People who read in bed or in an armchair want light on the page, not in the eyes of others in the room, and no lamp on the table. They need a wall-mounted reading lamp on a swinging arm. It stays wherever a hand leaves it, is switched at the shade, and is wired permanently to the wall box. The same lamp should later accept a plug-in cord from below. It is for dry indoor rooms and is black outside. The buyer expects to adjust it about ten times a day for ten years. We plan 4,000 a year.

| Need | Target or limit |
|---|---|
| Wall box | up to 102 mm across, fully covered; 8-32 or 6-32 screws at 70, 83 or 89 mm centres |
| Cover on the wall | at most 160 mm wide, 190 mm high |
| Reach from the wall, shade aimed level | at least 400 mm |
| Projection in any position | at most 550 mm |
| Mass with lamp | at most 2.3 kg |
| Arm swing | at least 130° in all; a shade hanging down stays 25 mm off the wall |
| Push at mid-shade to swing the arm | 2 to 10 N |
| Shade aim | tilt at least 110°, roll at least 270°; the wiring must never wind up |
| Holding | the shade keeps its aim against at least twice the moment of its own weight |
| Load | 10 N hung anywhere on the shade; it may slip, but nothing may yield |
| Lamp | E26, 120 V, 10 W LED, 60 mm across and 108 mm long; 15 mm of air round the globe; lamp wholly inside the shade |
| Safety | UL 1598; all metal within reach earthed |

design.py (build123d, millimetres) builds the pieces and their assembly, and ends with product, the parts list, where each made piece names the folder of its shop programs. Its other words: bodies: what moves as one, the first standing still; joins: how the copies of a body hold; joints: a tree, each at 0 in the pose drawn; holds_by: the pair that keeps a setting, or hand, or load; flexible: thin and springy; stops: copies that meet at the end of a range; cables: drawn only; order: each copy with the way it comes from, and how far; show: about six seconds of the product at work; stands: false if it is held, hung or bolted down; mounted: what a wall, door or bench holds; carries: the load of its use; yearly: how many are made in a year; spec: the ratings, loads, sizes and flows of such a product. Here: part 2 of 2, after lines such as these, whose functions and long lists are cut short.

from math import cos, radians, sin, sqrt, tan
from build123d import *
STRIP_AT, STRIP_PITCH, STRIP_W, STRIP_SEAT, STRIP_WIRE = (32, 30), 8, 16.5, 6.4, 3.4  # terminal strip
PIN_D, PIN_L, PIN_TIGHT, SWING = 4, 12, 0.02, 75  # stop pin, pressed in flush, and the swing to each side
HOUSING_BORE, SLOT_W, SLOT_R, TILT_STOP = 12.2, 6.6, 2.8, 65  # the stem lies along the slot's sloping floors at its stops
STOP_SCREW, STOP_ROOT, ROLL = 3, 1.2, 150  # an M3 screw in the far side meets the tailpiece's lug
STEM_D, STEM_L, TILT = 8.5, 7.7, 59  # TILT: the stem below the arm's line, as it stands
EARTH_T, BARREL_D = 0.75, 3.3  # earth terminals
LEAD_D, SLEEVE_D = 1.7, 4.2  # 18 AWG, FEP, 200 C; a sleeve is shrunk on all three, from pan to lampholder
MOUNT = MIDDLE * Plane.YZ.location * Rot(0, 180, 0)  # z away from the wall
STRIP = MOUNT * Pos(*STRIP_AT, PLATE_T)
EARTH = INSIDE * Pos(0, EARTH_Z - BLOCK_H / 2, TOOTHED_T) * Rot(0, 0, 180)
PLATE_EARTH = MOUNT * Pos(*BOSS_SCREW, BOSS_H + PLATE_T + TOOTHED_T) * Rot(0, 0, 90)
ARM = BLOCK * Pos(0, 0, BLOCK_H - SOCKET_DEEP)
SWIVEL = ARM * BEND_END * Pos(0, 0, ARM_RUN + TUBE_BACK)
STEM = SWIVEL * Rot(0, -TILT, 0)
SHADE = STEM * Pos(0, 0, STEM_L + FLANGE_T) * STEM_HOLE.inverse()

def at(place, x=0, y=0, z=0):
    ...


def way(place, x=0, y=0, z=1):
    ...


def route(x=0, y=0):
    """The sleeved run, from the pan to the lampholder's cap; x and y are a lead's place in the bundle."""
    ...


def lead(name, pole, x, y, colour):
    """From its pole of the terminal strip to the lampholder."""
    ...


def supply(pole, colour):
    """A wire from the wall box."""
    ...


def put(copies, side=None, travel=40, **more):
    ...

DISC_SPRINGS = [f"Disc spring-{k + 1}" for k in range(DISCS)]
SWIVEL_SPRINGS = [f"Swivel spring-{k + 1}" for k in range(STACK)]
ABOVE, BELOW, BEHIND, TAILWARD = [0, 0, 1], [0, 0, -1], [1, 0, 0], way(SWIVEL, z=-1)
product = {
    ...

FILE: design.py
    "joints": [
        {"name": "swing", "type": "hinge", "on": "frame", "moves": "arm", "at": at(ARM), "axis": ABOVE, "range": [-SWING, SWING], "holds_by": ["Thrust washer-1", "Lug washer-1"]},
        {"name": "roll", "type": "hinge", "on": "arm", "moves": "swivel", "at": at(SWIVEL), "axis": way(SWIVEL), "range": [-ROLL, ROLL], "holds_by": ["Swivel gland-1", "Tailpiece-1"]},
        {"name": "tilt", "type": "hinge", "on": "swivel", "moves": "shade", "at": at(SWIVEL), "axis": [0, 1, 0], "range": [TILT - TILT_STOP, TILT + TILT_STOP], "holds_by": ["Swivel housing-1", "Ball stem-1"]},
        {"name": "switch", "type": "hinge", "on": "shade", "moves": "knob", "at": at(SHADE), "axis": way(SHADE), "holds_by": ["Switch spindle-1", "Lampholder body-1"]},
    ],
    "stops": [
        *[{"joint": "swing", "at": end, "between": ["Lug washer-1", "Stop pin-1"]} for end in (-SWING, SWING)],
        *[{"joint": "roll", "at": end, "between": ["Stop screw-1", "Tailpiece-1"]} for end in (-ROLL, ROLL)],
        *[{"joint": "tilt", "at": TILT + end, "between": ["Ball stem-1", "Swivel housing-1"]} for end in (-TILT_STOP, TILT_STOP)],
    ],
    "cables": [
        lead("live", 1, 0.5, -0.9, "black"), lead("neutral", -1, 0.5, 0.9, "white"), lead("earth", 0, -1, 0, "green"),
        {"d": LEAD_D, "finish": "green plastic", "through": [  # earth to pan and block
            ["frame", at(STRIP, 0, -4, STRIP_WIRE), way(STRIP, 0, -1, 0)],
            ["frame", at(STRIP, 4, -30, 10), way(STRIP, 0, -1, 0)],
            ["frame", at(MOUNT, 42, -60, 12), way(MOUNT, 1, 0, 0)],
            ["frame", at(MOUNT, 52, -10, 14), way(MOUNT, 0, 1, 0)],
            ["frame", at(EARTH, 30, 0, BARREL_D / 2), way(EARTH, -1, 0, 0)],
            ["frame", at(EARTH, 9, 0, BARREL_D / 2), way(EARTH, -1, 0, 0)]]},
        {"d": LEAD_D, "finish": "green plastic", "through": [  # earth to the mounting plate
            ["frame", at(STRIP, 0, 4, STRIP_WIRE), way(STRIP, 0, 1, 0)],
            ["frame", at(STRIP, -20, 30, 5), way(STRIP, -1, 0, 0)],
            ["frame", at(PLATE_EARTH, 30, 0, BARREL_D / 2), way(PLATE_EARTH, -1, 0, 0)],
            ["frame", at(PLATE_EARTH, 9, 0, BARREL_D / 2), way(PLATE_EARTH, -1, 0, 0)]]},
        {"d": SLEEVE_D, "finish": "black plastic", "through": route()},
        supply(1, "black"), supply(-1, "white"), supply(0, "green"),
    ],
    "order": [
        {"group": "arm", "steps": [put("Pivot spindle-1"), put("Arm-1", ABOVE), put("Arm screw-1", [-1, 0, 0])]},
        {"group": "swivel", "steps": [
            put("Swivel housing-1"), put("Ball stem-1", TAILWARD, 50, turn={"at": at(SWIVEL), "axis": [0, 1, 0], "angle": TILT}),
            *[put(copy, TAILWARD) for copy in ("Swivel seat-1", *SWIVEL_SPRINGS, "Slip washer-1", "Tailpiece-1", "Swivel gland-1")], put("Stop screw-1", [0, 1, 0])]},
        {"group": "canopy", "steps": [put("Face plate-1"), put("Wall pan-1", BEHIND)]},
        {"group": "mount", "steps": [put("Mounting plate-1"), *[put(copies, way(MOUNT)) for copies in (
            "Grommet-1", "Terminal strip-1, Terminal tubes-1", "Strip screw-1, Strip screw-2", "Pan earth washer-2", "Earth terminal-2, Terminal sleeve-2", "Earth lock washer-2", "Plate earth screw-1")]]},
        put("Pivot block-1"), put("Pivot bush-1", ABOVE), put("@arm", ABOVE, 60),
        *[put(copy, BELOW, 55) for copy in ("Thrust washer-1", "Lug washer-1", *DISC_SPRINGS, "Pivot nut-1")],
        put("Stop pin-1", BEHIND), put("@swivel", way(SWIVEL)), put("@canopy", BEHIND),
        put("Lock washer-1, Lock washer-2, Pan earth washer-1", BEHIND), put("Earth terminal-1, Terminal sleeve-1", BEHIND), put("Earth lock washer-1", BEHIND),
        put("Block screw-1, Block screw-2, Earth screw-1", BEHIND), put("Blanking plug-1", BELOW),
        put("Shade-1", way(STEM), 15), *[put(copy, path=[way(STEM, z=20), way(SHADE, z=200)]) for copy in ("Shade saddle-1", "Toothed washer-1", "Shade nut-1")],
        # The holder is wired outside the shade; its leads are drawn back through the open well as it goes in, and are gripped last
        put("Lampholder body-1, Lampholder cap-1, Lampholder neck-1, Lampholder contacts-1, Switch spindle-1", way(SHADE), 230),
        *[put(copy, way(SHADE, z=-1)) for copy in ("Earth washer-1", "Ring nut-1", "Knob-1")],
        put("Strain relief-1", BEHIND), put("Block plug-1", BELOW),
        put("@mount", BEHIND), put("Side screw-1, Side screw-2", [0, 1, 0]), put("Side screw-3, Side screw-4", [0, -1, 0]),
        put("Bulb cap-1, Bulb housing-1, Bulb globe-1", way(SHADE), 200),
    ],
    "show": [
        {"move": {"switch": 90}, "seconds": 0.6}, {"light": True, "seconds": 0.4},
        {"move": {"swing": 60, "tilt": 40}, "seconds": 1.5}, {"move": {"swing": -50, "roll": 45}, "seconds": 2},
        {"move": {"swing": 0, "tilt": 0, "roll": 0}, "seconds": 1.5},
    ],
    "stands": False,
    "mounted": ["Mounting plate-1"],
    "carries": [{"on": ["Shade-1"], "newtons": 10}],
    "spec": {"volts": 120, "watts": 10, "grams": 2070, "size": [None, 140, None]},
}
